We run a clinical study on people who have lost a left hand, and we want them to feel what they hold. I need a powered five-finger prosthetic hand with its forearm socket. Each finger and the thumb has to report how hard it grips, separately, to our bench computer, which stimulates the wearer's nerves. We'd build about 20 a year. It's a premium research tool, so cost comes well after function, but we won't pay for tooling that only makes sense in thousands.

Wearers will pick up a half-kilo bottle, pinch small things and carry a bag. So: 10 kg on a handle with the supply switched off, even if only two fingers are under it, and an occasional jolt that takes the load to 1.5 g. They'll also lean on the open fingers with 100 N. Each finger should close within 2 seconds and adapt to odd shapes. A grasp must stay shut if the current fails, and we must be able to open it then with hand tools, with the hand still on the wearer. Hand and socket together: 820 g at most. From the socket's wrist end to the fingertips no more than 250 mm, and the palm no thicker than 55 mm.

Most of our wearers have long stumps, so the forearm has no room for anything but the arm and four muscle electrodes on the skin. Their wires go to our bench amplifier, and that plug must not fit any power outlet. The bench gives 9 V, 5 A from an isolated medical supply, and a serial link, in one lead. Sockets are made to each person, but a hand must move to the next person's socket with ordinary hand tools. Use is indoors and dry.

---

**What a bag on two fingers asks**

The bag sets the strength. Two fingers share 100 N, and the handle's centre lies about 20 mm from their joint pins, so each joint must hold 50 × 20 = 1000 N mm with no current, and half as much again in a jolt. Leaning puts 100 N on the fingertips, some 230 mm from the socket's grip on the hand: 23 N m. The bottle weighs only 5 N, so the motors can be small if something else does the holding.

**Four flexion drives across one palm**

The forearm is taken, so every motor goes into the palm. One motor per digit is the obvious layout. Between the frame's rails there are 66.9 mm, and five 13 mm motors, spaced for 15 mm gears, need 4 × 15 + 13 = 73. I use four: thumb, index and middle finger have their own, and ring and little finger share one. A fifth, 10 mm motor lies obliquely and swings the thumb.

**Fingers that wrap**

A linkage would tie the two joints of a finger together, and it would stop when the first link touched. One tendon over both joints lets the second link close on alone. It acts at 7 mm radius at the knuckle and 4.5 mm at the outer joint, since a load on the tip has its longer lever at the knuckle. Two joints of 90° take 11.5 × π/2 = 18 mm of tendon.

In the carry the small pulley governs: 1000 / 4.5 = 222 N, and 333 N in the jolt. The tendon is 0.8 mm stainless rope, 0.95 mm over its nylon, which breaks at about 450 N round that pulley. Pairs of torsion springs open the joints. They hold 28 and 18 N mm, so both joints start to move at 4 N of tendon.

**Where to feel the grip**

A pressure pad in the fingertip feels only what touches the pad. The tendon's tension answers to contact anywhere along the digit's palm side, so the tendon ends on a small aluminium cantilever in the second link, with a strain gauge. Its blade is 5.4 × 2.1 mm. At the foot of its fillet the carry gives 222 × 3.65 / 3.97 mm³ = 204 MPa. Its 2.3 mm foot bears more, 333 × 5.85 / 4.76 mm³ + 27 = 436 MPa in the jolt. 7075-T6 yields at about 500, so a pull must prove it. The foot's M1.6 screw then takes 333 × 4.7 / 3 = 522 N besides shear, and stainless of class 70 yields at 570 N: it must be of class 12.9, which isn't in the model yet. The amplifier sits in the first link, close to the gauge.

**Holding without current**

Motors that hold by current fail the brief. A self-locking worm holds, but loses more than half the torque. The three single drives get a two-way roller clutch behind a 1:1 spur pair: the motor pushes the rollers free, and torque from the tendon wedges them against a hardened ring.

The drum's radius is 6.5 mm, so the carry brings 1.44 N m. Two rollers take 120 N each along the race and, at a 6° wedge, 120 / tan 3° = 2290 N across it. On 7.5 mm of contact that is 0.418 × √(305 × 206 000 / 1) = 3300 MPa. This calls for hardened bearing steel with ground faces.

The motor gives 2.9 mN m at 0.36 A and is limited to 0.23 A when closing. Through 491:1 that is 0.91 N m before losses. With about 60% left, the drum pulls 85 N, and some 68 N pass the sheath, or 0.48 N m at the knuckle. A 694 bearing beside the drum takes 222 × 19.5 / 24.8 = 175 N of the carry.

**Ring and little finger on one screw**

Two fingers on one drive must still be able to stop apart, and a slider on a screw has room for a spring to each. An M4 screw of 0.7 mm pitch locks itself and pulls both tendons. Each tendon ends on a plunger behind its own spring, so one finger can go on for 9 mm of tendon, or 45° at both joints, after the other is blocked. In a firm grip both plungers reach their stops, so the fingers don't sag under the bag.

One tendon alone pulls 7 mm off the screw's axis. If the screw took all of that, it would bear 222 × 7 / 3.04 mm³ = 511 MPa, and with the direct pull 810 MPa in the jolt, so it is tempered 42CrMo4, which yields at about 900, and not plain stainless.

**Swinging the thumb**

The thumb turns 100° about an axis at 45° in the palm, in two bronze bushes. Its gearhead is rated at 0.4 N m, and the motor's 0.15 A limit gives 0.9 × 0.75 × 1024 = 0.69 N m before losses, about 0.4 after them. I estimate 0.2 N m for a pinch and 0.75 N m for a whole-hand grasp, which is nearly twice the gearhead's rating. At full opposition a heel on the carrier therefore lands on the bracket, and the fingers press it there.

**From fingertips to forearm**

The palm frame is milled 7075 with 4 mm arms, a rib on one rail and a keel under the other. The drive wall bolts to it, and a turned and milled wrist base bolts to the wall. The wrist base enters an aluminium collar, 35 mm across and 24 long, bonded in the printed PA12 socket. Leaning presses the plastic with about 6 × 23 000 / (35 × 24²) = 7 MPa. Three radial M3 screws free the hand for the next socket.

**Leads past moving joints**

Sensor leads pass each joint beside its tongue and slide through PTFE liners into loops. The thumb's tendon sheath makes a loop outside the cover, so that swinging doesn't pull the tendon. One board under the motors drives everything. Supply and serial link share one lead with a barbed sleeve at the wrist. The electrode plug is flat and touch-proof.

**Making twenty**

At 20 hands a year, or 100 of each finger link, milling and turning need no dies or moulds. Links share one 16 × 17.5 mm section, and their inner corners are rounded for the cutter. Gears are hobbed; clutch rings, cam shafts and the three single drives' pinions are hardened and ground. Covers are printed in resin. The silicone tips need a simple two-part mould with a core, and stretch over a barb. Motors, rollers, ball bearings, pins, rope and plugs are bought.

**Assembly, and opening a dead hand**

Each digit is built on its own, as are the thumb unit and the drive wall. The thumb unit and the wall go on the frame first, then the wrist base, board, fingers, tendons and covers. To open a locked grasp, the back cover comes off with the hand in its socket. Each drum has a release screw that is backed out five turns with a 1.5 mm key, and a screwdriver winds the lead screw back. The thumb's swing stays where it is.

**Check against the brief**

- Mass, 820 g: missed. I estimate about 920 g. The clutches are the price of the 10 kg carry, and the socket's metal collar that of leaning with 100 N. I know no cheap way to shed 100 g and keep both: can the study take the heavier hand?
- Length, 250 mm: met, 220 mm from the socket's face. Palm, 55 mm: met, 46 mm over its pads.
- 10 kg with the supply off: to be tested. The rope has a factor of 2, and 1.35 in the jolt, when the clutch's cam sees 4060 MPa. Roller bearings are allowed 4000 at rest, so the clutch needs slightly longer rollers before release. A worn rope could drop the bag on a foot, so a wear test round the small pulley must set how soon tendons are replaced, while they still hold well over the jolt's 333 N.
- Grasp shut without current: to be tested. Clutches and screw lock the digits, but only its 1024:1 gearhead holds the thumb's swing in a pinch. It must hold 0.2 N m unpowered, or the swing needs a lock.
- Leaning with 100 N: to be tested. A tight place is the four M2 screws between frame and wall; the lower two take about 19 000 / (12.3 + 8.3) = 920 N each. If they give, the wearer falls, so they are of class 12.9, which yields at 1080 × 2.07 = 2240 N. Stainless ones of class 70 would yield at 450 × 2.07 = 930 N, with nothing to spare.
- Half-kilo bottle: to be tested. At a steady 37 N of tendon, less 47 N mm for the springs, index and middle press 2 × (259 − 47) / 25 = 17 N through their first links. At a friction of 0.2 on both sides that holds 7 N.
- Closing in 2 s: to be tested. 90° at 75°/s takes 1.2 s; ring and little finger about 1.5 s.
- Adapting to odd shapes: to be tested. A ring or little finger blocked more than 45° early stalls the shared drive. If the study's objects ask for more, the plungers need a longer travel.
- Pinching small things, and the grip signal from each digit: to be tested.
- Opening without current: to be tested on a wearer.
- Supply, 5 A: met. All motors at their limits draw 1.6 A closing and 1.9 A opening, and the electronics up to 0.2 A. Opening all at once can thus overload the 2 A fuse: it must be larger, or the motors take turns.
- Forearm room: met. The hand's collar takes about 25 mm of the socket's wrist end, but the hollow for the arm starts behind it and is made to each stump. No motor or board sits there. The fingertips are 220 + 25 = 245 mm from the stump, still under 250.
- Electrode plug: met, its solid 18 × 6 mm nose enters no outlet's holes. Socket change: met, with a 2.5 mm key on three screws.
- Cost: not costed.

Weak spots remain. Rope on pulleys this small wears and must be replaced. A hard push on the very tip curls the outer joint, so the pinch tests must show whether the pulleys' ratio has to change. The thumb's swing has no slip clutch, so a hard knock across it goes into the gearhead: it needs one, or proof that the gearhead survives. The joints are open, which suits dry rooms only.

The tendons' wear test holds up the release of the model that follows: no hand goes to a wearer before it has set how soon they are replaced.

design.py (build123d, millimetres) builds the pieces and their assembly, and ends with product, the parts list, where each made piece names the folder of its shop programs. Its other words: bodies: what moves as one, the first standing still; joins: how the copies of a body hold; joints: a tree, each at 0 in the pose drawn; stops: copies that meet at the end of a range; couples: gears, screws, belts and cables; springs: their two ends; cables: drawn only; order: each copy with the way it comes from, and how far; show: about six seconds of the product at work; stands: false if it is held, hung or bolted down; mounted: what a wall, door or bench holds; carries: the load of its use; yearly: how many are made in a year; spec: the ratings, loads, sizes and flows of such a product; drives: what moves each axis; tools: tool points with their payload. Part 1 of 4:

FILE: design.py
"""Five-finger sensory-feedback prosthetic hand, left, on its forearm socket: 11 joints, 5 motors."""

import functools
import math

from build123d import *


# Hand frame: X from the wrist to the fingers, Y toward the little finger, Z out of the back.
# Digit frame: origin on a joint's pin, X toward the tip, Y along the pin, Z out of the back.
HEIGHT = 72

# Axes
KNUCKLES = {"index": (105, -24, 0, -9), "middle": (112, 0, 0, 0), "ring": (107, 25, -2, 6), "little": (98, 47, -4, 9)}  # x, y, z, fan
FINGERS = list(KNUCKLES)
DIGITS = [*FINGERS, "thumb"]
LEAN = 15  # an open finger leans back from the palm
LINK, FLEX = 40, 90  # pin to pin; the range of each digit joint
THUMB_AT, THUMB_SLANT, THUMB_REACH = (43.5, -40.5, -12), 45, 25  # the rotation axis, and from it to the knuckle
THUMB_TURN, THUMB_SWING = 66, 100
THUMB_RISE = 1  # the carrier's tongue lies this far toward the thumb's back

# Links
WIDTH, BACK, FLANK, BELLY = 16, 7.5, 4.5, -2  # width; crown; top of the flat flank; centre of the round palm side
PAD = BELLY - WIDTH / 2
PIN_D, EAR_HOLE, RUN_HOLE = 3, 2.99, 3.03  # the pin is tight in the ears and runs in bushes and pulley
EAR_T, EAR_R, ROOF = 1.5, 3.5, 4.1
FORK = WIDTH / 2 - EAR_T
TONGUE, TONGUE_TOP, NOTCH = 3.4, 6, 3.7  # half width and top of a tongue; half width of the notch in the next link's back
SLOT, KNUCKLE_ROOT, OUTER_ROOT = 1.35, -7.8, -6  # half width of the pulleys' slots, and where they end
SHOULDER, THROAT, NOSE = -4, 10.5, -9  # the flanks end; the next link's body starts; the first link's back ends
BEVEL, EAR_NOTCH, EAR_NOTCH_D = (4, 1.9), (-5, 0), 2.2  # on the first link's nose, and behind its pin
PLAY = 0.05
BASE_BACK = NOSE - 3
BUSH_D, ARBOR_D = 4.5, 5.8
WINDOW_X, WINDOW_Z = -12, ROOF - 2.2  # the side window that takes a spring's leg
SPRING_FLOOR, SPRING_ROOM = 2, 9.9  # each spring lies in a round groove of its cheek
HOLLOW_D, HOLLOW_Z, HOLLOW_END = 12.5, -1.6, 26
WAY_D, WAY_Z = 2, -4.9  # for the tendon
LEAD_Y, LEAD_Z, LINER_D, LINER_L, LINER_PASS = -4.9, -4.3, 1.6, 10.5, 1.8  # the leads pass each joint close under a spring, beside the tongue
BASE_SCREWS, BASE_THREAD = [(-2.5, -6.7), (2.5, -6.7)], 4.4  # y, z
KNUCKLE_R, OUTER_R = 7, 4.5  # the tendon's arms: the larger is at the knuckle, where a load on the tip has the longer one
TENDON_D, SHEATH_D, LEAD_D, RIBBON_D = 0.95, 1.8, 0.9, 0.8
TENDON_HOLE, SHEATH_HOLE, TENDON_STOP = 1.2, SHEATH_D + 0.1, (2, 4)  # diameter and length of the stop at each end of a tendon
ENTRY, SEAT_FACE, SEAT_FLOOR = 23, 9, 7  # the sheath leans into the knuckle from the back; its seat, from where the tendon meets the pulley
COIL_R, COILS, LEG, LEG_RISE = 3.7, 6, 7.5, 1  # of the digit joints' torsion springs
KNUCKLE_SPRING, RETURN_SPRING = (0.6, 85), (0.55, 77)  # wire and wind-up: a pair holds 28 N mm at the open knuckle, twice the digit's weight, and 18 at the outer joint

# Second link, tension sensor and soft tip
COLLAR = 12
CORE_W, CORE_DRAW = 8, 12  # the soft tip is pulled on at this angle
CORE = [(COLLAR, 5), (33, 0.4), (50, -4.2), (51.5, -7), (49.5, -9.6), (40, -9), (38, -7.2), (33, -6.6), (COLLAR, -7.4)]  # x, z, with a barb under the pad
BED_X, BED_Z, BED_W, WELL_X = 13, 0.2, 5.8, (19, 28.5)  # the cantilever's bed and the well that its blade hangs in
BLADE_X, BLADE_T, BLADE_W, BLADE_END, FOOT_T, BLADE_SCREW = 21.5, 2.1, 5.4, -6, 2.3, 16
GAUGE_Y, GAUGE_Z, GAUGE_HOLE, GAUGE_SLOT, GAUGE_FLOOR = -3.9, -1.3, 1.3, (12.2, 21.3), -1.5  # the gauge lead's hole in the collar and its slot in the core
AMPLIFIER, AMPLIFIER_Z, CRADLE_L, TRIMMER_X = (14, 5.5, 0.8), 0.4, 15, 2.3
GRIP_D, GRIP_L, GRIPS = 1.4, 4, [(11.5, -4.4), (18.5, 4.4)]  # x, y of the sleeves that hold the sensor lead and the gauge lead to the cradle
TIP_ROWS = [(COLLAR, 8.9, -10.7, 8), (12.7, 9.3, -11.1, 8.4), (13.5, 8.9, -10.7, 8), (14.5, 8.5, -10.1, 7.5), (16, 8.3, -9.7, 7.2), (18, 8.2, -9.4, 7), (23, 8.1, -8.8, 6.5), (28, 8.1, -8.4, 6.1),
            (32, 8.2, -8.4, 5.7), (36, 8.4, -9.7, 4.7), (41, 8.6, -11.8, 3), (46, 8.5, -13.2, 0.9), (50, 7.8, -13.7, -0.9), (53, 6.6, -13.2, -2.4), (55.3, 4.8, -12, -4.2),
            (56.8, 1.8, -9.6, -6.8)]  # x, half width, pad, back; a lip is rolled round its mouth
TIP_GRIP, TIP_MOUTH = 0.15, 1.2  # the silicone is stretched by this much on each side of the core; its lead-in
NAIL_AT, NAIL_SLOPE, NAIL_SIZE, NAIL_DEEP, NAIL_PROUD = (44.5, 0, -3.5), 22, (15, 11), 0.7, 0.3
NAIL_MIDDLE = Vector(46, 0, 0)
NAIL_DOTS, DOT_D = [(x, y) for x in (-5.2, -3, -0.8) for y in (-3.3, -1.1, 1.1, 3.3)], 0.9

# Finger mounts; along X from the knuckle's pin
MOUNT_T, MOUNT_TOP, MOUNT_GAP, MOUNT_GAP_Z = 3, 19, 4, 8
MOUNT_FOOT, MOUNT_HEEL, MOUNT_SCREWS, FRAME_EDGE = (5, 11), -27, [(-23, -4), (-23, 4)], -19

# Thumb rotation; along its axis
CARRIER_T, CARRIER_R, CARRIER_H, HUB_D = 2.5, 4, 6.6, 4.2
LUG_IN, LUG_OUT, LUG_R, LUG_WEB = 3.6, 7.2, 5, 6.5
LUG_SEAT = 6.6  # each lug has a bronze bush, which reaches so far from the middle
HEEL, HEEL_LAND, STOP_FACE, STOP_EDGE = 5.2, 1, 4.2, -3.5  # a heel on the carrier lies on the web at full opposition; its flank meets the web 3 degrees past the other end
WEB_HOLE, WEB_HOLE_Y = 1.6, -1.5
FLANGE_X, FOOT_Y, BRACKET_SCREWS = (14, 17), 12, [(-4, 8.7), (4, 8.7)]
COUPLING_X, COUPLING_D, COUPLING_BORE, COUPLING_SCREW = (7.4, 13.4), 7, 5.1, (11, 130)
SWITCH_LEDGE, THUMB_TRIP = 5.6, (60, 57)  # the limit switches hang under this ledge; a magnet stands so many degrees from the top at the flat and at the opposed end, and trips just before the stop
THUMB_MAGNETS = [THUMB_TRIP[0], -THUMB_SWING - THUMB_TRIP[1]]  # round the axis
THUMB_MOTOR = ((12, 19), (10, 19))  # diameter and length of the gearhead, and of the motor with its encoder
THUMB_WINDOW = (-8.2, 11.6, 10.5)  # from, to, and how far into the palm

# Palm: stations round its outline. Each has x, y on the widest line, on the flat of the back and on the flat of the palm, and how full both sides are.
PALM_BACK, PALM_MID, PALM_FACE, WALL, RAKE = 23, 1, -22, 1.5, 10
PALM = [((-4, 10), (18, 10), (12, 10), 3.2, 3.4), ((-4, -12), (18, -4), (12, -8), 3.2, 3.4), ((-1, -28), (20, -12), (14, -18), 3.2, 3.4), ((10, -33), (25, -16), (19, -24), 3, 3.2),
        ((19, -39), (30, -19), (25, -31), 2.5, 3), ((24, -50), (34, -21), (29, -39), 2.3, 3), ((36, -55), (39, -23), (37, -43), 2.3, 4), ((48, -47), (46, -22), (44, -41), 2.3, 5),
        ((57, -38), (53, -19), (53, -33), 2.4, 5), ((67, -34), (61, -17), (60, -26), 2.8, 3.6), ((79, -34), (70, -15), (65, -20), 3.2, 2.6), ((88, -33), (76, -13), (69, -16), 3.6, 2.4),
        ((91, -23), (79, -9), (73, -12), 3.6, 2.6), ((94, -12), (82, -4), (76, -7), 3.6, 3), ((97, 0), (84, 2), (78, -1), 3.6, 3.4), ((96, 13), (83, 11), (77, 8), 3.6, 3.4),
        ((93, 24), (81, 19), (74, 17), 3.6, 3.2), ((90, 35), (78, 26), (70, 25), 3.6, 3.2), ((85, 46), (73, 32), (66, 31), 3.6, 3.2), ((80, 56), (68, 36), (61, 35), 3.6, 3.2),
        ((64, 55), (58, 38), (54, 37), 3.2, 3.2), ((40, 55), (41, 38), (40, 38), 3.2, 3.2), ((12, 54), (25, 37), (21, 37), 3.2, 3.4), ((-1, 48), (19, 32), (13, 33), 3.2, 3.4), ((-4, 30), (18, 22), (12, 22), 3.2, 3.4)]
LEVELS, RAKED = (0.28, 0.52, 0.71, 0.85, 0.94, 0.985, 1), range(11, 20)  # heights of the sections; the stations along the knuckles
SEAM, SEAM_GAP = [(-20, -2), (25, -2), (60, 5), (68, 6), (76, 11), (120, 11)], 0.2  # x, z of the line between the covers
V_NOTCH = [(-14, -6), (-20, -4.5), (-24.5, -1.2), (-24.5, 1.2), (-20, 4.5), (-14, 6)]
KNOB_X, KNOB_Z, KNOB = -25, 14, (9, 16)  # the knuckles that swell between the notches: place, radius and half width
PAD_X, PAD_Z, PADS = -24.5, -11, {"index": (2.5, 11.6, 14), "ring": (3, 12, 22)}  # the pads at the roots of the fingers: aside, radius and half width
BACK_SCREWS, BACK_SEAT = [(72, -24), (66.5, 49.3)], 13
END_SEAT, WRIST_END_SCREWS = 3, [(-22.5, 9), (30, 14)]  # two more hold its wrist end to the drive wall, clear of the socket's face
PALM_SCREWS, PALM_SEAT = [(87.5, 0), (32, -27), (35, 48)], -15.5
PORT_AT, PORT_D = (60, 52, -10), 10  # service port in the little-finger edge
LEAD_AT, SUPPLY_D, SLEEVE_D, SLEEVE_GRIP = (-3, 35, -16.8), 3.6, 6, 3.5
SHEATH_PORT = (Vector(21, -42, -2), Vector(-0.45, -0.45, -0.77))  # on the seam, where the thumb's sheath leaves the palm for its loop

# Frame and drives
FRAME_LOW, FRAME_TOP, POST_LOW, POST_END = -3, 1, -10, 22
RAILS = ((-29.5, -22.3), (44.6, 51.5))
RIB_END, RIB_TOP = 68.5, 5  # a rib on the thumb's rail
KEEL = [(15, 44.6), (72, 44.6), (72, 47.4), (53, 47.4), (50, 52), (15, 52)]  # and a keel under the other, which passes the service port
BAY = [(64, -22.3), (76.5, -12), (76.5, 27.5), (67, 33), (67, 44.6)]  # the front of the frame's window, over the board's sockets
WALL_X = (8, 15)
WALL_TOP = 19.8
WALL_OUTLINE = [(-29, -10.5), (-26, -13), (48, -13), (50.7, -9.5), (50.7, 7), (42.5, 16.5), (31, 17.2), (26, WALL_TOP), (-16, WALL_TOP), (-25.6, 13.4), (-29, 5.5)]  # y, z
FRAME_SCREWS = [(y, z) for y in (-25.8, 47.8) for z in (-1.8, -7.3)]
MOTOR_Z, OUT_Z, MOTOR_FACE, MOTOR_D, MOTOR_SCREW = -4, 10, 12, 13, 5
CAPSTAN_MOTOR, SCREW_MOTOR = (26, 19, 3), (18, 31, 3)  # gearhead, motor and encoder lengths
CAPSTAN_Y = {"thumb": -12, "index": 4, "middle": 20}
BACKLASH, GEAR_X, GEAR_W, HUB_L = 0.04, 7.8, 3, 3.5
SCREW_MODULE, SCREW_TEETH = 0.4, (40, 20)
CAPSTAN_MODULE, CAPSTAN_TEETH, TEETH_X = 0.5, 28, (3.9, 7.5)
JOURNAL_D, JOURNAL_X, D_BORE, D_END = 4.5, (0.6, 11), 3.06, 9.5  # each capstan pinion runs in a bush on either side of its teeth; its bore is a D up to D_END
PINION_BUSH_D, PINION_BUSH_L, BUSH_COLLAR = 6, 2.8, (6.6, 0.4)
SHAFT_D, FLAT, CAM_SHAFT_D = 3, 1.1, 4  # shafts, their flats from the axis, and the clutch's output
BEARING = (3, 4.3, 4.6, 7, 3)  # 683: bore, inner ring, outer ring inside and outside, width
SEAT_D, CLEAR_D = 6.99, 6.4  # N7 for its outer ring, and the shoulder behind that
MAIN_BEARING, MAIN_SEAT_D, MAIN_CLEAR_D = (CAM_SHAFT_D, 5.9, 8.8, 11, 4), 10.99, 9.5  # 694, between clutch and drum: 345 N at rest, against 260 N when 10 kg are carried at 1.5 g
RING_D, RACE_D, RING_X = 14, 12, (7.6, 15.7)  # the ring stands out of the wall to within 0.1 of its wheel, which shuts it
ROLLER_D, ROLLER_L, RAMP_TURN, WEDGE, CAM_D, CAM_X, CAM_CREST = 2, 7.8, 16, 6, 11.2, (7.6, 15.4), 3.8  # the wedge locks from a friction of 0.052, and from 0.07 when 0.02 of load and wear open it
ROLLER_SPRING, SPRING_NEST = (0.2, 2.3, 3, 3.2), (2.5, 0.4)  # wire, outside, active coils, free length; the nest in the cam that keeps it at the rollers' middle
DOG_R, DOG_TURN, DOG_SLOT, DOG_L = 4.7, 50, (42.5, 57), 10  # the wheel's pins stand 0.36 off the rollers, push them 0.3 free, then drive the cam
RELIEF_R, RELIEF_UNDER, SHOULDER_D = 0.5, 0.4, 5.6  # the round grooves at the cam shaft's ground shoulders; what bears on the main bearing's inner ring
CAPSTAN_R, CAPSTAN_D, CAPSTAN_X, GROOVE_X, GROOVE_W = 6.5, 14.6, (20.7, 25.5), 23, 3
ANCHOR_R, ANCHOR_X, ANCHOR_SEAT, DRUM_TURN = 4.3, 22.6, 1.2, -60  # the tendon's stop lies in a cross hole of the drum, behind one and a half dead turns
DRIVER_X, CROSS_PIN, CROSS_PIN_X = (27.75, 38.5), (1.5, 12), 36.4  # the hub, and the spring pin that makes it fast on the cam shaft
RELEASE_R, RELEASE, RELEASE_GRIP, DRUM_PLAY = 5.2, (3, 10), 2, 235  # the release screw lies along the hub and reaches so far beside a dog on the drum, which can run so many degrees ahead of it
RECESS_D, RECESS_L, SPIGOT_L, DRUM_FLOAT = 6.5, 6.8, 1.2, 0.2  # the hub's room for the slack spring; the drum's spigot runs in its mouth; the drum's end play between main bearing and hub
SLACK_SPRING, SLACK_LEG, SLACK_HOLE, SLACK_TURN = (0.35, 2.6, 14, 440), 1.8, 0.55, 90  # wire, coil radius, coils and wind-up: 0.8 N on the tendon at the dog, 0.5 N with all 18 mm wound in
TAKE_OFF, TENDON_X = {"thumb": 25, "index": -13, "middle": -13}, 23.4  # where each tendon leaves its drum, in degrees from the top
SHEATH_RUN, SHEATH_SEAT, LUG_RUN, LUG_SIZE = 8.5, 2, 13.5, 5.6  # from there to the mouth of a finger's sheath seat, and to the face of the lug for the thumb's adjuster
SHROUD_X, SHROUD_D, SHROUD_Y, SHROUD_LOW = (20.5, 26.5), 15, (-21, 27.4), -0.5  # each drum turns in a pocket of the wall, 0.2 off its rims
SHROUD_GAP, SHROUD_SIDE, SHROUD_SHELF, SHROUD_TOP = 3, 4.5, 15, (-2.5, 3.5)  # the pocket opens to the motor, to the slider, and on top, where the tendon is laid in
RESERVE = 20  # degrees that a drum may wind on past closed before its switch trips, as tendon and sheath give
SWITCH, SWITCH_BOARD, SWITCH_AT, TRIP = (2.9, 1.3, 1.1), (10, 6.5, 0.8), (3, -1.05), 1.4  # Hall switches in pairs on a board; one trips so far before its magnet is over it
SWITCH_RISE = 4.5  # above a capstan's axis
FRONT_X, POST_Z, POST_D, BEAM_Z, BOSS_D, WEB_W = (41, 44.6), 2.7, 6, (12, 18.8), 8.6, 3  # the capstan wall: its posts, its beam, the bosses that hang from it and the webs that carry it
BARREL_Y, BARREL_Z, BARREL_D, BARREL_END = {"index": -21, "middle": -4}, 15.4, 6, 53.5  # two barrels on the beam, in which a sheath ends and the adjuster of the next one turns
PILOT_D, PILOT_L = 4.6, 1  # each post is located in the drive wall
SCREW_Y, SCREW_Z, SCREW_D, SCREW_PITCH, GUIDE_Z, GUIDE_D = 37.5, 8, 4, 0.7, 5.8, 2
SCREW_SLOT = (0.6, 1)  # width and depth of the slot in the screw's rear end
SLIDER_X, SLIDER_T, SLIDER_RIB, POCKET_Y, STROKE = 46.9, 3.4, (4, 4.1), 7, 27  # the slider's plate; half width and height of the rib that holds the nut
SLIDER_OUTLINE = [(-9.8, -2.6), (-7, -4.5), (11.2, -4.5), (11.2, 1.5), (4, 8), (-4, 8), (-9.8, 2.6)]  # y, z from the screw
SLIDER_MAGNET, NUT_D, NUT_L = 9.5, 6, 7
PLUNGER_HEAD, PLUNGER_TRAVEL, PLUNGER_ROOM, STOP_DEPTH = 1, 9, 5.6, 15.5  # their heads run into holes of the drive wall; the seat of the tendon's crimp
PLUNGER_BORE, PLUNGER_LEAD = 2.05, 0.6  # the crimp slides in this bore; the chamfers that lead a head into its hole, and the crimp back into the bore
SLIDER_SPRING, SPRING_FITTED = (0.55, 5.2, 14, 31), 20.1  # wire, outside, active coils, free length: 7 N at rest, which nearly closes a free finger, and 13 N at the stop
SPRING_SEAT = 1  # each spring stands in a slot of the slider's plate, so deep
END_X, END_FOOT, END_SCREWS = (52, 57.6), (63, 4), [(54.6, 49.2), (60.2, 49.2)]
THRUST, THRUST_SEAT, WASHER_T, SCREW_BUSH_L = (3, 8, 3.5), 8.02, 1.1, 2  # F3-8M: bore, outside, height; its H8 seat; its washers; the bush behind it
BOARD_Z, BOARD_T = -14.6, 1.6
BOARD_OUTLINE = [(8.5, -24.5), (22, -24.5), (27, -19.5), (53, -19.5), (78, 5.5), (86, 5.5), (86, 33), (81.5, 37.5), (81.5, 41), (75, 45.5), (66, 45.5), (64, 43.5), (19, 43.5), (15.5, 47), (10, 47), (8.5, 45.5)]
BOARD_REAR, BOARD_FRONT = [(11.5, -21.2), (11.5, 44.2)], [(80.3, 8.6), (70, 42)]
MOTOR_SOCKETS = {"thumb": (63, -2), "index": (63, 7.9), "middle": (63, 17.8), "ring": (68.3, 24.5), "rotation": (68.3, 5)}  # on the board's back, plugged through the frame's window
SWITCH_SOCKETS = {"thumb": (73.6, 16.3), "index": (68.3, 14.7), "middle": (73.6, 24.2), "ring": (63, 26.8), "rotation": (73.6, 8.4)}
SENSOR_SOCKETS = {"index": (82, 15.2), "middle": (82, 22.2), "ring": (82, 29.2), "little": (77, 37), "thumb": (44, -15.5)}
SUPPLY_SOCKET = (21, 35)

# Wrist and socket
WRIST_AT, WRIST_D, WRIST_X, WRIST_BORE = (4, -3.7), 30, (-24, 0.5), 12
PILLARS, PILLAR_D = [(y, z) for y in (-8, 8) for z in (-6.7, 6.7)], 5  # the two toward the back sit in seats of the drive wall
GEAR_PLATE_X, GEAR_PLATE_R = 3.4, 4.6  # a flange on the wrist base carries the pinions' outer bushes
SOCKET_FACE, SOCKET_LIP, SOCKET_END, SOCKET_WALL = -11, 1.5, 25, 2.6
COLLAR_D, COLLAR_L, COLLAR_PLAY, COLLAR_BOND, COLLAR_GROOVES = 35, 24, 0.04, 0.2, (15, 20)  # the metal collar in the socket's end: 100 N on the fingers press 7 MPa on the plastic
SOCKET_SCREW_X, SOCKET_SEAT = -18.5, 17  # three radial screws hold the hand in the collar, and their heads key this in the socket
SOCKET_ROWS = [(0, 4, -3.7, 25, 25), (30, 2, -4, 25.5, 26), (65, -2, -3.5, 28, 28.5), (100, -7, -1, 31, 32), (140, -12, 3, 34, 37), (185, -17, 9, 36, 40), (225, -21, 14, 37, 41),
               (260, -24, 18, 37, 41), (296, -28, 21, 38, 40)]  # behind the wrist; centre y and z; half height and half width
TRIM = [(246, -80), (246, -56), (258, -49), (284, -56), (295, -42), (280, -14), (256, -2), (248, 8), (248, 30)]  # the elbow end, with its two wings
ELECTRODES, PATCH, PATCH_R, PATCH_T = [(160, 0), (190, 75), (190, -80), (100, -85)], (56, 29), 38, 2  # behind the wrist, and degrees from the top
BENCH_PLUGS = [(180, 260, 6, 60), (165, 145, 4.5, -25)]

# Screws: head diameter, head height and key
CAP_HEAD = {1.6: (3, 1.6, 1.5), 2: (3.8, 2, 1.5), 3: (5.5, 3, 2.5)}
PITCH = {1.6: 0.35, 2: 0.4, 2.5: 0.45, 3: 0.5, 4: 0.7}
SUNK_D, LEAD_IN, DOWEL_OVER = 4.6, 0.3, 0.01  # the countersink of an M2 screw; the chamfer of a seat; what an m6 dowel has over its size

X, Y, Z = Vector(1, 0, 0), Vector(0, 1, 0), Vector(0, 0, 1)
HAND = Location(Plane((0, 0, HEIGHT), x_dir=-Y, z_dir=X))
THUMB_AXIS = Pos(*THUMB_AT) * Rot(0, 0, THUMB_SLANT)
OUTER = Pos(LINK, 0, 0)


def sin(a):
    return math.sin(math.radians(a))


def cos(a):
    return math.cos(math.radians(a))


def tan(a):
    return math.tan(math.radians(a))


def polar(r, a, z=0):
    return Vector(r * cos(a), r * sin(a), z)


def seat(finger):
    """A finger's knuckle, fanned but level with the palm."""
    x, y, z, fan = KNUCKLES[finger]
    return Pos(x, y, z) * Rot(0, 0, fan)


def knuckle(digit):
    """A digit's frame in the hand."""
    if digit == "thumb":
        return THUMB_AXIS * Rot(THUMB_TURN, 0, 0) * Location(Plane((0, -THUMB_REACH, 0), x_dir=-Y, z_dir=-X)) * Pos(0, 0, -THUMB_RISE)
    return seat(digit) * Rot(0, -LEAN, 0)


def at(frame, *point):
    return (frame * Pos(*point)).position


def toward(frame, *way):
    return at(frame, *way) - frame.position


def on_x(x, y, z, way=1, turn=0):
    """A round piece's place with its axis along X; unturned, its own X looks out of the back."""
    return Location(Plane((x, y, z), x_dir=Z, z_dir=X * way)) * Rot(0, 0, turn)


def facing(point, way):
    return Location(Plane(point, z_dir=way))


def slab(x, y, z):
    """A block between limits."""
    return Solid.make_box(max(x) - min(x), max(y) - min(y), max(z) - min(z), Plane((min(x), min(y), min(z))))


def rod(d, start, way, length):
    return Solid.make_cylinder(d / 2, length, Plane(start, z_dir=way))


def outline(points, radius=0, plane=Plane.XY, inner=0):
    """A closed polygon with all its corners rounded, or only the inner ones."""
    area = sum(a[0] * b[1] - a[1] * b[0] for a, b in zip(points, [*points[1:], points[0]]))
    corners = [Vector(*p) for p in (points if area > 0 else points[::-1])]
    with BuildSketch(plane) as sketch:
        Polygon(*corners, align=None)
        if radius:
            fillet(sketch.vertices(), radius)
        if inner:
            hollow = [b for a, b, c in zip([corners[-1], *corners], corners, [*corners[1:], corners[0]]) if (b - a).cross(c - b).Z < 0]
            fillet([sketch.vertices().sort_by_distance(p)[0] for p in hollow], inner)
    return sketch.sketch


def half(profile, bore=0):
    """Half the section of a turned piece, from its (diameter, z) outside and its bore."""
    return outline([(bore / 2, profile[0][1]), *((d / 2, z) for d, z in profile), (bore / 2, profile[-1][1])], plane=Plane.XZ)


def stepped(steps, start, way):
    """A round cut from its (diameter, depth) steps."""
    section = Face(Wire.make_polygon([(0, 0, steps[0][1]), *((d / 2, 0, z) for d, z in steps if d), (0, 0, steps[-1][1])]))
    return facing(start, way) * Solid.revolve(section, 360, Axis.Z)


def drilled(d, start, way, depth, angle=118):
    return stepped([(d, 0), (d, depth), (0, depth + d / 2 / tan(angle / 2))], start, way)


def tapped(d, start, way, depth):
    """A blind thread, with the tap drill's hole beyond it."""
    core, end = d - PITCH[d], depth + 1.6 * PITCH[d]
    return stepped([(d, 0), (d, depth), (core, depth), (core, end), (0, end + core / 2 / tan(59))], start, way)


def seated(d, start, way, depth):
    """A bore with a lead-in."""
    return stepped([(d + 2 * LEAD_IN, 0), (d, LEAD_IN), (d, depth)], start, way)


def sunk(start, way, depth):
    """A countersunk hole for M2."""
    return stepped([(SUNK_D, 0), (2.2, (SUNK_D - 2.2) / 2), (2.2, depth)], start, way)


def cut(*shapes):
    add(list(shapes), mode=Mode.SUBTRACT)


def oval(x, y, z, a, b, n=2.0, count=16):
    """A closed section across X about y, z; n = 2 is an ellipse, more is fuller."""
    curve = lambda v: math.copysign(abs(v) ** (2 / n), v)
    turns = [360 * (k + 0.5) / count for k in range(count)]
    return Wire([Edge.make_spline([(x, y + a * curve(cos(t)), z + b * curve(sin(t))) for t in turns], periodic=True, parameters=list(range(count + 1)))])


# ---------------------------------------------------------------- digits

ENTRY_WAY = Vector(-sin(ENTRY), 0, cos(ENTRY))
ENTRY_AT = Vector(-KNUCKLE_R * cos(ENTRY), 0, -KNUCKLE_R * sin(ENTRY))
BUSH = [(ARBOR_D - 0.6, TONGUE - FORK + PLAY), (ARBOR_D, TONGUE - FORK + PLAY + 0.3), (ARBOR_D, 0), (BUSH_D + 0.02, 0), (BUSH_D + 0.02, TONGUE - SLOT - 0.25), (BUSH_D - 0.4, TONGUE - SLOT - PLAY)]
PULLEY_W, PULLEY_GROOVE, RIM_GAP = 2 * (SLOT - PLAY), 2 * TENDON_D + PLAY, 0.15
KNUCKLE_RIM, OUTER_RIM = -KNUCKLE_ROOT - RIM_GAP, -OUTER_ROOT - RIM_GAP


def link_section(x):
    """The section of all links: round on the palm side, flat flanks, a crowned back."""
    h = WIDTH / 2
    with BuildSketch(Plane.YZ.offset(x)) as section:
        with BuildLine():
            ThreePointArc((-h, BELLY), (0, PAD), (h, BELLY))
            Line((h, BELLY), (h, FLANK))
            ThreePointArc((h, FLANK), (0, BACK), (-h, FLANK))
            Line((-h, FLANK), (-h, BELLY))
        make_face()
    return section.sketch


def tongue(start):
    """A joint's inner half, about its pin: two cheeks with a quarter round, the pulley between them."""
    with BuildPart() as part:
        extrude(link_section(start), amount=-PAD - start)
        with BuildSketch(Plane.XZ):
            Circle(-PAD)
            with Locations((start, PAD - 1)):
                Rectangle(-start, 2 * WIDTH, align=Align.MIN)
            with Locations((start, TONGUE_TOP)):
                Rectangle(2 * WIDTH, 2 * WIDTH, align=Align.MIN, mode=Mode.SUBTRACT)
        extrude(amount=TONGUE, both=True, mode=Mode.INTERSECT)
    return part.part


def tongue_cuts(root):
    """The pulley's slot, the seats of the bushes, each spring's groove with the window for its leg, and the lead's way."""
    window = outline([(WINDOW_X - 1.1, WINDOW_Z), (-2, WINDOW_Z), (-2, ROOF), (WINDOW_X - 1.1, ROOF)], 1.05, Plane.XZ).face()
    groove = Face(Wire.make_circle(SPRING_ROOM / 2, Plane.XZ), [Wire.make_circle(ARBOR_D / 2, Plane.XZ)])
    rooms = [Pos(0, s * SPRING_FLOOR, 0) * Solid.extrude(face, Y * s * WIDTH) for s in (-1, 1) for face in (groove, window)]
    return [slab((root, WIDTH), (-SLOT, SLOT), (-WIDTH, WIDTH)), *(seated(BUSH_D, Y * s * TONGUE, -Y * s, TONGUE) for s in (-1, 1)), *rooms, rod(LINER_D, (SHOULDER, LEAD_Y, LEAD_Z), -X, LINER_L)]


def fork_cuts(nose):
    """What a link loses to become a joint's outer half: two ears under a notched back that ends at nose."""
    corner = Vector(nose, ROOF)
    touch = polar(EAR_R, math.degrees(math.atan2(corner.Y, corner.X) + math.acos(EAR_R / corner.length)))
    with BuildSketch(Plane.XZ) as below:
        with BuildLine():
            Polyline(touch, corner, (nose - 1, ROOF), (nose - 1, PAD - 1), (THROAT, PAD - 1), (THROAT, -EAR_R), (0, -EAR_R))
            RadiusArc((0, -EAR_R), touch, EAR_R)
        make_face()
    room = lambda w, r, z0, z1: Pos(0, 0, z0) * Solid.extrude(outline([(-WIDTH, -w), (THROAT, -w), (THROAT, w), (-WIDTH, w)], r).face(), Z * (z1 - z0))
    return [Pos(0, -WIDTH, 0) * Solid.extrude(below.sketch.face(), Y * 2 * WIDTH), room(FORK, 2.6, PAD, ROOF), room(NOTCH, 1.6, 0, WIDTH), *(seated(EAR_HOLE, Y * s * WIDTH / 2, -Y * s, EAR_T + 1) for s in (-1, 1))]


def make_knuckle_base():
    with BuildPart() as base:
        extrude(link_section(BASE_BACK), amount=SHOULDER - BASE_BACK)
        cut(slab((NOSE, 0), (-WIDTH, WIDTH), (BELLY, WIDTH)))
        add(tongue(NOSE))
        for shape in tongue_cuts(KNUCKLE_ROOT):
            cut(shape)
        cut(rod(3, ENTRY_AT + ENTRY_WAY * SEAT_FACE, ENTRY_WAY, 6), drilled(SHEATH_HOLE, ENTRY_AT + ENTRY_WAY * (SEAT_FACE + 1), -ENTRY_WAY, SEAT_FACE + 1 - SEAT_FLOOR))
        cut(rod(TENDON_HOLE, ENTRY_AT, ENTRY_WAY, SEAT_FACE))
        cut(*(tapped(2, (BASE_BACK, y, z), X, BASE_THREAD) for y, z in BASE_SCREWS))
    return base.part


def make_first_link():
    with BuildPart() as link:
        extrude(link_section(NOSE + PLAY), amount=LINK + SHOULDER - NOSE - PLAY)
        add(OUTER * tongue(SHOULDER))
        for shape in (*fork_cuts(NOSE + PLAY), *(OUTER * s for s in tongue_cuts(OUTER_ROOT))):
            cut(shape)
        with BuildSketch(Plane.XZ):
            Polygon((NOSE, BACK - BEVEL[1]), (NOSE + BEVEL[0], BACK), (NOSE + BEVEL[0], WIDTH), (NOSE, WIDTH), align=None)
            with Locations(EAR_NOTCH):
                Circle(EAR_NOTCH_D / 2)
        extrude(amount=WIDTH, both=True, mode=Mode.SUBTRACT)
        cut(drilled(HOLLOW_D, (THROAT - 3, 0, HOLLOW_Z), X, HOLLOW_END - THROAT + 3, 140), rod(WAY_D, (THROAT, 0, WAY_Z), X, LINK - THROAT))
    return link.part


def make_second_link():
    with BuildPart() as link:
        extrude(link_section(SHOULDER + PLAY), amount=COLLAR - SHOULDER - PLAY)
        for shape in fork_cuts(SHOULDER + PLAY):
            cut(shape)
        extrude(outline(CORE, plane=Plane.XZ), amount=CORE_W / 2, both=True)
        for (start, end), floor in (((BED_X, BLADE_X + BLADE_T), BED_Z), (WELL_X, PAD)):
            with BuildSketch(Plane.XY.offset(floor)):
                with Locations(((start + end) / 2, 0)):
                    RectangleRounded(end - start, BED_W, 1.6)
            extrude(amount=WIDTH, mode=Mode.SUBTRACT)
        with BuildSketch(Plane.XZ.offset(-GAUGE_FLOOR)):
            with Locations((sum(GAUGE_SLOT) / 2, GAUGE_Z)):
                SlotOverall(GAUGE_SLOT[1] - GAUGE_SLOT[0], 2.1)
        extrude(amount=WIDTH, mode=Mode.SUBTRACT)
        cut(rod(WAY_D, (0, 0, WAY_Z), X, WELL_X[0] + 2), rod(GAUGE_HOLE, (EAR_R, GAUGE_Y, GAUGE_Z), X, GAUGE_SLOT[0] + 1 - EAR_R), tapped(1.6, (BLADE_SCREW, 0, BED_Z), -Z, 2.8))
    return link.part


def make_joint_bush():
    """Pressed into a cheek; its collar spaces the ear and is the spring's arbor."""
    with BuildPart() as bush:
        revolve(half(BUSH, RUN_HOLE), Axis.Z)
    return bush.part


def pulley(radius, rim):
    """The tendon makes a full turn round it, and pays off as the joint closes. Its rims fill the slot, whose cheeks keep the turn in."""
    with BuildPart() as wheel:
        Cylinder(rim, PULLEY_W)
        with BuildSketch(Plane.XZ):
            with Locations((radius - TENDON_D / 2 + 1, 0)):
                Rectangle(2, PULLEY_GROOVE)
        revolve(axis=Axis.Z, mode=Mode.SUBTRACT)
        Hole(RUN_HOLE / 2)
    return wheel.part


def make_knuckle_pulley():
    return pulley(KNUCKLE_R, KNUCKLE_RIM)


def make_joint_pulley():
    return pulley(OUTER_R, OUTER_RIM)


SPRING_WRAP, SPRING_Y, COIL_GAP = 360 * COILS - 2 * LEG_RISE, (SPRING_FLOOR + FORK) / 2, 0.01


def spring_legs(wire, hand):
    """Root and tip of the rear leg, which lies in the cheek, and of the forward one, which lies by the ear."""
    rise = hand * (wire + COIL_GAP) * SPRING_WRAP / 360
    roots = [Vector(-s * COIL_R * sin(LEG_RISE), s * rise / 2, COIL_R * cos(LEG_RISE)) for s in (-1, 1)]
    return [(root, root + Vector(s * cos(LEG_RISE), 0, sin(LEG_RISE)) * LEG) for s, root in zip((-1, 1), roots)]


def torsion_spring(wire, hand):
    """Close-wound; its legs press toward the backs of both links and open the joint. Closed, the knuckle's wire bears 1440 MPa and the outer joint's 1260."""
    pitch = wire + COIL_GAP
    with BuildPart() as spring:
        with BuildSketch(Plane.XY):
            with Locations(*((COIL_R, (k - (COILS - 1) / 2) * pitch) for k in range(COILS))):
                RegularPolygon(wire / 2 + 0.02, 8, rotation=22.5)
            with Locations((COIL_R, 0)):
                Rectangle(wire / 2, (COILS - 1) * pitch)
        revolve(axis=Axis.Y)
        for root, tip in spring_legs(wire, hand):
            add(rod(wire, root, tip - root, LEG))
    return spring.part


def make_knuckle_spring():
    return torsion_spring(KNUCKLE_SPRING[0], 1)


def make_left_knuckle_spring():
    return torsion_spring(KNUCKLE_SPRING[0], -1)


def make_return_spring():
    return torsion_spring(RETURN_SPRING[0], 1)


def make_left_return_spring():
    return torsion_spring(RETURN_SPRING[0], -1)


def make_cantilever():
    """The tendon ends on its blade, which a strain gauge reads."""
    end, top = BLADE_X + BLADE_T, BED_Z + FOOT_T
    with BuildPart() as cantilever:
        with BuildSketch(Plane.XZ) as side:
            Polygon((BED_X + 1, BED_Z), (BLADE_X, BED_Z), (BLADE_X, BLADE_END), (end, BLADE_END), (end, top), (BED_X + 1, top), align=None)
            fillet(side.vertices().sort_by_distance((BLADE_X, BED_Z, 0))[0], 1.05)
        extrude(amount=BLADE_W / 2, both=True)
        cut(rod(1.7, (BLADE_SCREW, 0, BED_Z), Z, FOOT_T), rod(TENDON_D + 0.15, (BLADE_X, 0, -OUTER_R), X, BLADE_T))
    return cantilever.part


def make_strain_gauge():
    with BuildPart() as gauge:
        Box(2.8, 3, 0.4, align=(Align.CENTER, Align.CENTER, Align.MIN))
    return gauge.part


def make_tendon_stop():
    with BuildPart() as stop:
        revolve(half([(TENDON_STOP[0], 0), TENDON_STOP], TENDON_D), Axis.Z)
    return stop.part


def make_board_cradle():
    """Carries the amplifier under the roof of the first link's hollow and keeps it off the metal; the gauge lead's loop rolls below it."""
    ledge = AMPLIFIER_Z + AMPLIFIER[2]
    with BuildPart() as cradle:
        add(rod(HOLLOW_D - 0.2, (0, 0, HOLLOW_Z), X, CRADLE_L))
        cut(*(slab((0, CRADLE_L), (-w, w), (-WIDTH, top)) for w, top in ((WIDTH, 0), (AMPLIFIER[1] / 2 + 0.2, ledge), (2.1, ledge + 2))))
        cut(*(rod(GRIP_D + 0.05, Y * y, X, CRADLE_L) for _, y in GRIPS))
    return cradle.part


def make_lead_grip():
    """Bonded on a lead and into the cradle, so that the joint's bending stops short of the solder."""
    with BuildPart() as grip:
        revolve(half([(GRIP_D, 0), (GRIP_D, GRIP_L)], LEAD_D), Axis.Z)
    return grip.part


def make_amplifier_board():
    with BuildPart() as board:
        with BuildSketch():
            Rectangle(*AMPLIFIER[:2])
        extrude(amount=AMPLIFIER[2])
    return board.part


def make_zero_trimmer():
    """Bourns TC33X."""
    with BuildPart() as trimmer:
        add([slab((-1.8, 2), (-1.5, 1.5), (0, 0.7)), rod(2.8, Z * 0.7, Z, 0.5)])
        cut(slab((-1.1, 1.1), (-0.25, 0.25), (0.8, 2)), slab((-0.25, 0.25), (-1.1, 1.1), (0.8, 2)))
    return trimmer.part


@functools.cache
def tip_body(grow=0.0):
    return Solid.make_loft([oval(x, 0, (z0 + z1) / 2, w + grow, (z1 - z0) / 2 + grow, 2.25) for x, w, z0, z1 in TIP_ROWS])


def nail_patch():
    """The room over the nail's outline, less the pegs of silicone that key it."""
    with BuildPart() as patch:
        with BuildSketch(Plane(NAIL_AT, x_dir=(cos(NAIL_SLOPE), 0, -sin(NAIL_SLOPE)), z_dir=(sin(NAIL_SLOPE), 0, cos(NAIL_SLOPE)))):
            RectangleRounded(*NAIL_SIZE, 3.5)
            with Locations(*NAIL_DOTS):
                Circle(DOT_D / 2, mode=Mode.SUBTRACT)
        extrude(amount=WIDTH)
    return patch.part - tip_body(-NAIL_DEEP)


def tip_core(start=COLLAR):
    """The soft tip's hollow, drawn out to start."""
    back = Vector(start - COLLAR, (COLLAR - start) * tan(CORE_DRAW))
    tight = [(x, z + TIP_GRIP * side) for (x, z), side in zip(CORE, (-1, -1, -1, 0, 1, 1, 1, 1, 1))]
    mouth = [[(COLLAR, end[1] + side * TIP_MOUTH), (COLLAR + TIP_MOUTH, end[1] + TIP_MOUTH * (near[1] - end[1]) / (near[0] - end[0]))] for end, near, side in ((*tight[:2], 1), (*tight[:-3:-1], -1))]
    profile = [tuple(Vector(mouth[0][0]) + back)[:2], *mouth[0], *tight[1:-1], *mouth[1][::-1], tuple(Vector(mouth[1][0]) + back)[:2]]
    return Pos(0, TIP_GRIP - CORE_W / 2, 0) * Solid.extrude(outline(profile, plane=Plane.XZ).face(), Y * (CORE_W - 2 * TIP_GRIP))


def make_soft_tip():
    """About the middle of its nail, toward which it shrinks in the mould."""
    body, core, patch = (Pos(-NAIL_MIDDLE) * shape for shape in (tip_body(), tip_core(COLLAR - 1), nail_patch()))
    with BuildPart() as tip:
        add(body)
        cut(core, patch)
    return tip.part


def make_nail():
    with BuildPart() as nail:
        add(nail_patch())
        add(tip_body(NAIL_PROUD), mode=Mode.INTERSECT)
    return nail.part


LEVEL = Rot(0, LEAN, 0)
MOUNT_BACK, MOUNT_CHAMFER = BASE_BACK - MOUNT_T, 3


def make_finger_mount():
    """Stands on the frame with a foot that is level with the palm, and holds a finger at its lean."""
    with BuildPart() as mount:
        with BuildSketch(Plane.XZ) as side:
            roots = [(MOUNT_BACK, (z - MOUNT_BACK * sin(LEAN)) / cos(LEAN)) for z in MOUNT_FOOT]
            heel = [tuple(at(LEVEL, MOUNT_HEEL, 0, z))[::2] for z in MOUNT_FOOT]
            Polygon((BASE_BACK, PAD), (BASE_BACK, MOUNT_TOP), (MOUNT_BACK, MOUNT_TOP), roots[1], heel[1], heel[0], roots[0], (MOUNT_BACK, PAD), align=None)
            fillet([side.vertices().sort_by_distance((*root, 0))[0] for root in roots], 1.6)
        extrude(amount=WIDTH / 2, both=True)
        chamfer(mount.edges().filter_by(Axis.X).group_by(Axis.Z)[0], MOUNT_CHAMFER)
        with BuildSketch(Plane.XY.offset(MOUNT_GAP_Z)):
            with Locations((MOUNT_BACK, 0)):
                SlotOverall(14, MOUNT_GAP)
        extrude(amount=WIDTH, mode=Mode.SUBTRACT)
        cut(*(sunk((MOUNT_BACK, y, z), X, MOUNT_T) for y, z in BASE_SCREWS), rod(LINER_PASS, (MOUNT_BACK, LEAD_Y, LEAD_Z), X, MOUNT_T))
        cut(*(LEVEL * rod(2.2, (x, y, 0), Z, WIDTH) for x, y in MOUNT_SCREWS))
    return mount.part


def make_lead_liner():
    """A PTFE tube behind each joint, which at a knuckle runs on through the mount. As the joint closes its lead bends to 3 mm radius and slides 7 mm back through this, into a loop."""
    with BuildPart() as liner:
        revolve(half([(LINER_D + 0.1, 0), (LINER_D + 0.1, LINER_L)], LEAD_D + 0.3), Axis.Z)
    return liner.part


# ---------------------------------------------------------------- thumb rotation

CARRIER_AXIS = Vector(-THUMB_REACH, 0, THUMB_RISE)
CARRIER_BACK = BASE_BACK - CARRIER_T
HEEL_AT = Vector(-(STOP_FACE + HEEL * cos(THUMB_SWING)) / sin(THUMB_SWING), -HEEL)
THUMB_SHOULDER = LUG_SEAT + 2 * PLAY
THUMB_SHAFT = [(SHAFT_D - 0.6, -LUG_SEAT), (SHAFT_D, 0.3 - LUG_SEAT), (SHAFT_D, THUMB_SHOULDER), (HUB_D, THUMB_SHOULDER), (HUB_D, COUPLING_X[0]),
               (COUPLING_D, COUPLING_X[0]), (COUPLING_D, COUPLING_X[1])]
THUMB_BUSH = [(SEAT_D - 0.2, 0), (SEAT_D + 0.02, LEAD_IN), (SEAT_D + 0.02, LUG_SEAT - LUG_IN - PLAY)]
BRACKET_TOP = FRAME_LOW - THUMB_AT[2]
LEDGE_X = (LUG_OUT + FLANGE_X[0]) / 2
MAGNET_X = LEDGE_X + SWITCH_AT[1]


def make_thumb_carrier():
    """The fingers press an opposed thumb toward its heel, so that the bracket bears a whole-hand grasp, and the gearhead only a pinch, of 0.2 N m."""
    tangent = polar(CARRIER_R, math.degrees(math.atan2(HEEL_AT.Y, HEEL_AT.X) - math.acos(CARRIER_R / HEEL_AT.length)))
    with BuildPart() as carrier:
        extrude(link_section(CARRIER_BACK), amount=CARRIER_T)
        with BuildSketch(Plane.XY.offset(THUMB_RISE)):
            with Locations((-THUMB_REACH, 0)):
                Circle(CARRIER_R)
                Rectangle(THUMB_REACH + CARRIER_BACK, 2 * CARRIER_R, align=(Align.MIN, Align.CENTER))
                Polygon((0, 0), tangent, HEEL_AT, HEEL_AT + X * HEEL_LAND, (CARRIER_R / 2, -CARRIER_R), align=None)
        extrude(amount=CARRIER_H / 2, both=True)
        add(rod(HUB_D, CARRIER_AXIS - Z * LUG_IN, Z, 2 * LUG_IN))
        cut(rod(RUN_HOLE, CARRIER_AXIS - Z * LUG_IN, Z, 2 * LUG_IN))
        cut(rod(2.5, CARRIER_AXIS, Y, CARRIER_R), rod(LINER_PASS, (CARRIER_BACK, LEAD_Y, LEAD_Z), X, CARRIER_T), *(sunk((CARRIER_BACK, y, z), X, CARRIER_T) for y, z in BASE_SCREWS))
    return carrier.part


def make_thumb_bracket():
    """Two lugs for the carrier and a flange for its motor, under one web; X is the rotation axis."""
    with BuildPart() as bracket:
        with BuildSketch(Plane.YZ.offset(-LUG_OUT)):
            Circle(LUG_R)
            Rectangle(2 * LUG_R, BRACKET_TOP, align=(Align.CENTER, Align.MIN))
        extrude(amount=LUG_OUT + FLANGE_X[1])
        cut(*(slab(gap, (-WIDTH, WIDTH), (-WIDTH, top)) for gap, top in (((-LUG_IN, LUG_IN), STOP_FACE), ((LUG_OUT, FLANGE_X[0]), SWITCH_LEDGE))))
        cut(slab((-LUG_IN, LUG_IN), (-WIDTH, STOP_EDGE), (0, LUG_WEB)), rod(WEB_HOLE, Y * WEB_HOLE_Y, Z, BRACKET_TOP))
        add(slab((-LUG_OUT, LUG_OUT), (0, FOOT_Y), (LUG_WEB, BRACKET_TOP)))
        cut(rod(CLEAR_D, -X * LUG_OUT, X, LUG_OUT), rod(SEAT_D, -X * LUG_SEAT, X, LUG_SEAT + LUG_OUT))
        cut(rod(8, X * FLANGE_X[0], X, FLANGE_X[1] - FLANGE_X[0]), *(rod(2.2, (x, y, 0), Z, WIDTH) for x, y in BRACKET_SCREWS))  # M8 x 0.5 for the gearhead's nose
    return bracket.part


def make_thumb_bush():
    """Pressed into a lug. The pair bears the grasp and knocks on the thumb, and its faces locate the carrier."""
    with BuildPart() as bush:
        revolve(half(THUMB_BUSH, RUN_HOLE), Axis.Z)
    return bush.part


def make_thumb_shaft():
    """Extends the gearhead's shaft through the carrier; two magnets in its head mark the ends of travel."""
    with BuildPart() as shaft:
        revolve(half(THUMB_SHAFT), Axis.Z)
        cut(slab((FLAT, SHAFT_D), (-SHAFT_D, SHAFT_D), (-1.6, 1.6)), drilled(SHAFT_D, Z * COUPLING_X[1], -Z, COUPLING_BORE))
        cut(rod(2.5, Z * COUPLING_SCREW[0], polar(1, COUPLING_SCREW[1]), COUPLING_D))
        cut(*(rod(2.05, polar(COUPLING_D / 2 - 1, a, MAGNET_X), polar(1, a), 2) for a in THUMB_MAGNETS))
    return shaft.part

def make_thumb_motor():
    (gearhead, short), (d, long) = THUMB_MOTOR
    with BuildPart() as motor:
        revolve(half([(d, -short - long), (d, -short), (gearhead - 0.6, -short), (gearhead, 0.3 - short), (gearhead, 0), (8, 0), (8, FLANGE_X[1] - FLANGE_X[0])]), Axis.Z)
        cut(rod(SHAFT_D + 0.04, -Z * 3, Z, 10))
    return motor.part


def make_thumb_motor_shaft():
    with BuildPart() as shaft:
        add(rod(SHAFT_D - 0.02, -Z * 3, Z, 11))
        cut(slab((FLAT, SHAFT_D), (-SHAFT_D, SHAFT_D), (4, 10)))
    return shaft.part


# ---------------------------------------------------------------- flexion drives

ROLLER_R = (RACE_D - ROLLER_D) / 2
ROLLER_TURNS = [side + s * (RAMP_TURN + WEDGE) for side in (0, 180) for s in (-1, 1)]
RAMP, RAMP_TURNS = ROLLER_R * cos(WEDGE) - ROLLER_D / 2, [side + s * RAMP_TURN for side in (0, 180) for s in (-1, 1)]
ROLLER_GAP = 2 * ROLLER_R * sin(RAMP_TURN + WEDGE) - ROLLER_D
DOG_TURNS = [side + s * DOG_TURN for side in (0, 180) for s in (-1, 1)]
TEETH_W, CAM_MIDDLE, SPRING_AT = TEETH_X[1] - TEETH_X[0], sum(RING_X) / 2, CAM_CREST - SPRING_NEST[1] + ROLLER_SPRING[1] / 2
CLIP_X, CLIP_GROOVE = TEETH_X[0] - 0.7, 3.2
CAM_END = FRONT_X[0] + BEARING[4]
CAM_SHAFT = [(CAM_SHAFT_D - 0.4, CLIP_X - 1.2), (CAM_SHAFT_D, CLIP_X - 1), (CAM_SHAFT_D, CAM_X[0]), (CAM_D, CAM_X[0]), (CAM_D, CAM_X[1]), (SHOULDER_D, CAM_X[1]), (SHOULDER_D, RING_X[1]),
             (CAM_SHAFT_D, RING_X[1]), (CAM_SHAFT_D, FRONT_X[0] - 0.2), (CAM_SHAFT_D - 0.4, FRONT_X[0]), (SHAFT_D, FRONT_X[0]), (SHAFT_D, CAM_END - 0.3), (SHAFT_D - 0.6, CAM_END)]
RELIEFS = [(CAM_SHAFT_D - RELIEF_UNDER, CAM_X[0] - RELIEF_R), (CAM_SHAFT_D - RELIEF_UNDER, RING_X[1] + RELIEF_R), (SHAFT_D - RELIEF_UNDER, FRONT_X[0] + RELIEF_R)]
RING = [(RING_D + 0.03, RING_X[0]), (RING_D + 0.03, RING_X[1] - 0.3), (RING_D - 0.5, RING_X[1])]
CAM_HOLE, DOG_END, SPIGOT_D, SPIGOT_END = CAM_SHAFT_D + 0.03, DRIVER_X[0] - DRUM_FLOAT, RECESS_D - PLAY, DRIVER_X[0] + SPIGOT_L
CAPSTAN = [(SHOULDER_D, RING_X[1] + MAIN_BEARING[4]), (SHOULDER_D, CAPSTAN_X[0]), (CAPSTAN_D, CAPSTAN_X[0]), (CAPSTAN_D, DOG_END), (SPIGOT_D, DOG_END), (SPIGOT_D, SPIGOT_END - LEAD_IN),
           (SPIGOT_D - 2 * LEAD_IN, SPIGOT_END)]
CAPSTAN_ROOT = 2 * CAPSTAN_R - TENDON_D
ANCHOR_AT = Vector(-ANCHOR_R, -ANCHOR_SEAT, ANCHOR_X)
CAPSTAN_TURN = (KNUCKLE_R + OUTER_R) * FLEX / CAPSTAN_R  # degrees from open to closed
RELEASE_TURN = 180 + (CAPSTAN_TURN + RESERVE) / 2  # from open to closed the release screw stays on the palm side of the shaft, where nothing covers it
SWITCH_R = math.hypot(SWITCH_AT[0], SWITCH_RISE)
MAGNET_TURN = math.degrees(math.atan2(SWITCH_AT[0], SWITCH_RISE) + TRIP / SWITCH_R)
DRIVER_MAGNETS = [-MAGNET_TURN, MAGNET_TURN + CAPSTAN_TURN + RESERVE]
SLACK_X = (SPIGOT_END + SLACK_SPRING[0], SPIGOT_END + SLACK_SPRING[0] + SLACK_SPRING[2] * (SLACK_SPRING[0] + COIL_GAP))
PINION = [(JOURNAL_D - 0.4, JOURNAL_X[0]), (JOURNAL_D, JOURNAL_X[0] + 0.2), (JOURNAL_D, JOURNAL_X[1] - 0.2), (JOURNAL_D - 0.4, JOURNAL_X[1])]
D_FLAT, JOURNAL_HOLE = FLAT + (D_BORE - SHAFT_D) / 2, JOURNAL_D + 0.03
PINION_BUSH = [(BUSH_COLLAR[0], -BUSH_COLLAR[1]), (BUSH_COLLAR[0], 0), (PINION_BUSH_D + 0.02, 0), (PINION_BUSH_D + 0.02, PINION_BUSH_L - 0.2), (PINION_BUSH_D - 0.4, PINION_BUSH_L)]
GEAR_END, GEAR_SCREW = GEAR_X - GEAR_W - HUB_L, GEAR_W + HUB_L / 2
LEAD_SCREW = [(SHAFT_D - 0.6, 0), (SHAFT_D, 0.3), (SHAFT_D, WALL_X[1]), (SCREW_D, WALL_X[1]), (SCREW_D, END_X[0]), (SHAFT_D, END_X[0]), (SHAFT_D, END_X[1]),
              (SHAFT_D - 0.6, END_X[1] + 0.3)]
SCREW_BUSH = [(BUSH_D - 0.4, -SCREW_BUSH_L), (BUSH_D + 0.03, 0.2 - SCREW_BUSH_L), (BUSH_D + 0.03, 0)]
NUT = [(NUT_D - 0.4, -NUT_L), (NUT_D + 0.03, 0.3 - NUT_L), (NUT_D + 0.03, 0), (7.5, 0), (7.5, 1)]
PLUNGER_STOP, PLUNGER_CLIP, STEM_D = PLUNGER_HEAD + SPRING_FITTED - PLUNGER_TRAVEL, PLUNGER_HEAD + SPRING_FITTED + SLIDER_T - SPRING_SEAT, SHAFT_D - 0.05
PLUNGER = [(SLIDER_SPRING[1] - 2 * PLUNGER_LEAD, 0), (SLIDER_SPRING[1], PLUNGER_LEAD), (SLIDER_SPRING[1], PLUNGER_HEAD), (3.8, PLUNGER_HEAD), (3.8, PLUNGER_STOP), (STEM_D, PLUNGER_STOP),
           (STEM_D, PLUNGER_CLIP + 1.2), (STEM_D - 0.4, PLUNGER_CLIP + 1.4)]
ADJUSTER_RUN_OUT, ADJUSTER_HEAD, ADJUSTER_WAY, LOCK_NUT_T, ADJUSTER_GRIP = 0.9, (4, 2.5), 1.3, 1.5, 2.6  # the last is the least thread that an adjuster keeps in its hole
TAKE_UP, LONG_TAKE_UP = 1.5, 2.5  # each way, on the slider's tendons and on the drums'
ADJUSTER_OUT, LONG_OUT = (LOCK_NUT_T + take_up + ADJUSTER_RUN_OUT for take_up in (TAKE_UP, LONG_TAKE_UP))
ADJUSTER_X, BARREL_THREAD = END_X[1] + ADJUSTER_OUT, ADJUSTER_GRIP + 2 * LONG_TAKE_UP
CAPSTAN_POSTS, POST_THREAD = [(CAPSTAN_Y[a] + CAPSTAN_Y[b]) / 2 for a, b in (("thumb", "index"), ("index", "middle"))], 7.5
SHEATH_STOPS = {d: on_x(TENDON_X, y, OUT_Z, 1, TAKE_OFF[d]) * Location(Plane((CAPSTAN_R, SHEATH_RUN if d in BARREL_Y else LUG_RUN, 0), x_dir=Z, z_dir=Y)) for d, y in CAPSTAN_Y.items()}  # Z along the tendon
WRIST_SEAT, WRIST_THREAD = -2.5, 6.3


def gear_outline(module, teeth):
    """Involute teeth of 20 degrees, the first on X."""
    pitch = module * teeth / 2
    base, root, tip = pitch * cos(20), pitch - 1.25 * module, pitch + module
    involute = lambda r: math.degrees(math.tan(a := math.acos(min(base / r, 1))) - a)
    flank = lambda r, middle, side: polar(r, middle + side * (90 / teeth - math.degrees(BACKLASH / 2 / pitch) + involute(pitch) - involute(r)))
    edges = []
    for k in range(teeth):
        middle = 360 * k / teeth
        edges += [Edge.make_three_point_arc(*(flank(r, middle, -1) for r in (root, pitch, tip))), Edge.make_line(flank(tip, middle, -1), flank(tip, middle, 1)),
                  Edge.make_three_point_arc(*(flank(r, middle, 1) for r in (tip, pitch, root))), Edge.make_line(flank(root, middle, 1), flank(root, middle + 360 / teeth, -1))]
    return Face(Wire(edges))


def gear_blank(teeth):
    hub = min(7.6, SCREW_MODULE * (teeth - 3))
    return [(SCREW_MODULE * (teeth + 2), 0), (SCREW_MODULE * (teeth + 2), GEAR_W), (hub, GEAR_W), (hub, GEAR_W + HUB_L)]


def hub_gear(teeth):
    with BuildPart() as gear:
        extrude(gear_outline(SCREW_MODULE, teeth), amount=GEAR_W)
        add(rod(gear_blank(teeth)[-1][0], Z * GEAR_W, Z, HUB_L))
        cut(rod(RUN_HOLE, (0, 0, 0), Z, GEAR_W + HUB_L))
        cut(rod(2, Z * GEAR_SCREW, X, WIDTH))
    return gear.part


def make_capstan_pinion():
    """Hardened, with ground journals. Its bushes take the teeth's load, so that the gearhead's shaft, in the D of its bore, gives only torque. Its Z is the hand's X."""
    with BuildPart() as pinion:
        revolve(half(PINION), Axis.Z)
        extrude(Pos(0, 0, TEETH_X[0]) * gear_outline(CAPSTAN_MODULE, CAPSTAN_TEETH), amount=TEETH_W)
        with BuildSketch():
            Circle(D_BORE / 2)
            split(bisect_by=Plane.YZ.offset(D_FLAT), keep=Keep.BOTTOM)
        extrude(amount=JOURNAL_X[1], mode=Mode.SUBTRACT)
        cut(rod(D_BORE + 0.04, Z * D_END, Z, JOURNAL_X[1]))
    return pinion.part


def make_pinion_bush():
    with BuildPart() as bush:
        revolve(half(PINION_BUSH, JOURNAL_HOLE), Axis.Z)
    return bush.part


def make_screw_wheel():
    return hub_gear(SCREW_TEETH[0])


def make_screw_pinion():
    return hub_gear(SCREW_TEETH[1])


def make_clutch_wheel():
    """Of tempered bar; it runs free on the cam's stub and carries the four release pins. At full grip its teeth bear 120 MPa at the root and 750 on the flank."""
    with BuildPart() as wheel:
        extrude(gear_outline(CAPSTAN_MODULE, CAPSTAN_TEETH), amount=TEETH_W)
        Hole(CAM_HOLE / 2)
        with Locations(*(polar(DOG_R, a) for a in DOG_TURNS)):
            Hole(1)
    return wheel.part


def cam_outline(ramp):
    """Two pairs of ramps for the rollers, and between them two lobes that the pins drive."""
    with BuildSketch() as cam:
        Circle(CAM_D / 2)
        for side in (0, 180):
            crest = (ramp - CAM_CREST * cos(RAMP_TURN)) / sin(RAMP_TURN)
            ends = [polar(ramp / cos(DOG_TURN - RAMP_TURN), s * DOG_TURN) for s in (-1, 1)]
            room = [(CAM_CREST, crest), (CAM_CREST, -crest), ends[0], polar(CAM_D, -DOG_TURN), polar(CAM_D, DOG_TURN), ends[1]]
            Polygon(*(Vector(p).rotate(Axis.Z, side) for p in room), align=None, mode=Mode.SUBTRACT)
            for a in (side + s * turn for s in (-1, 1) for turn in (DOG_TURN, *DOG_SLOT)):
                with Locations(polar(DOG_R + 1, a)):
                    SlotCenterToCenter(2, 2.2, rotation=a, mode=Mode.SUBTRACT)
    return cam.sketch
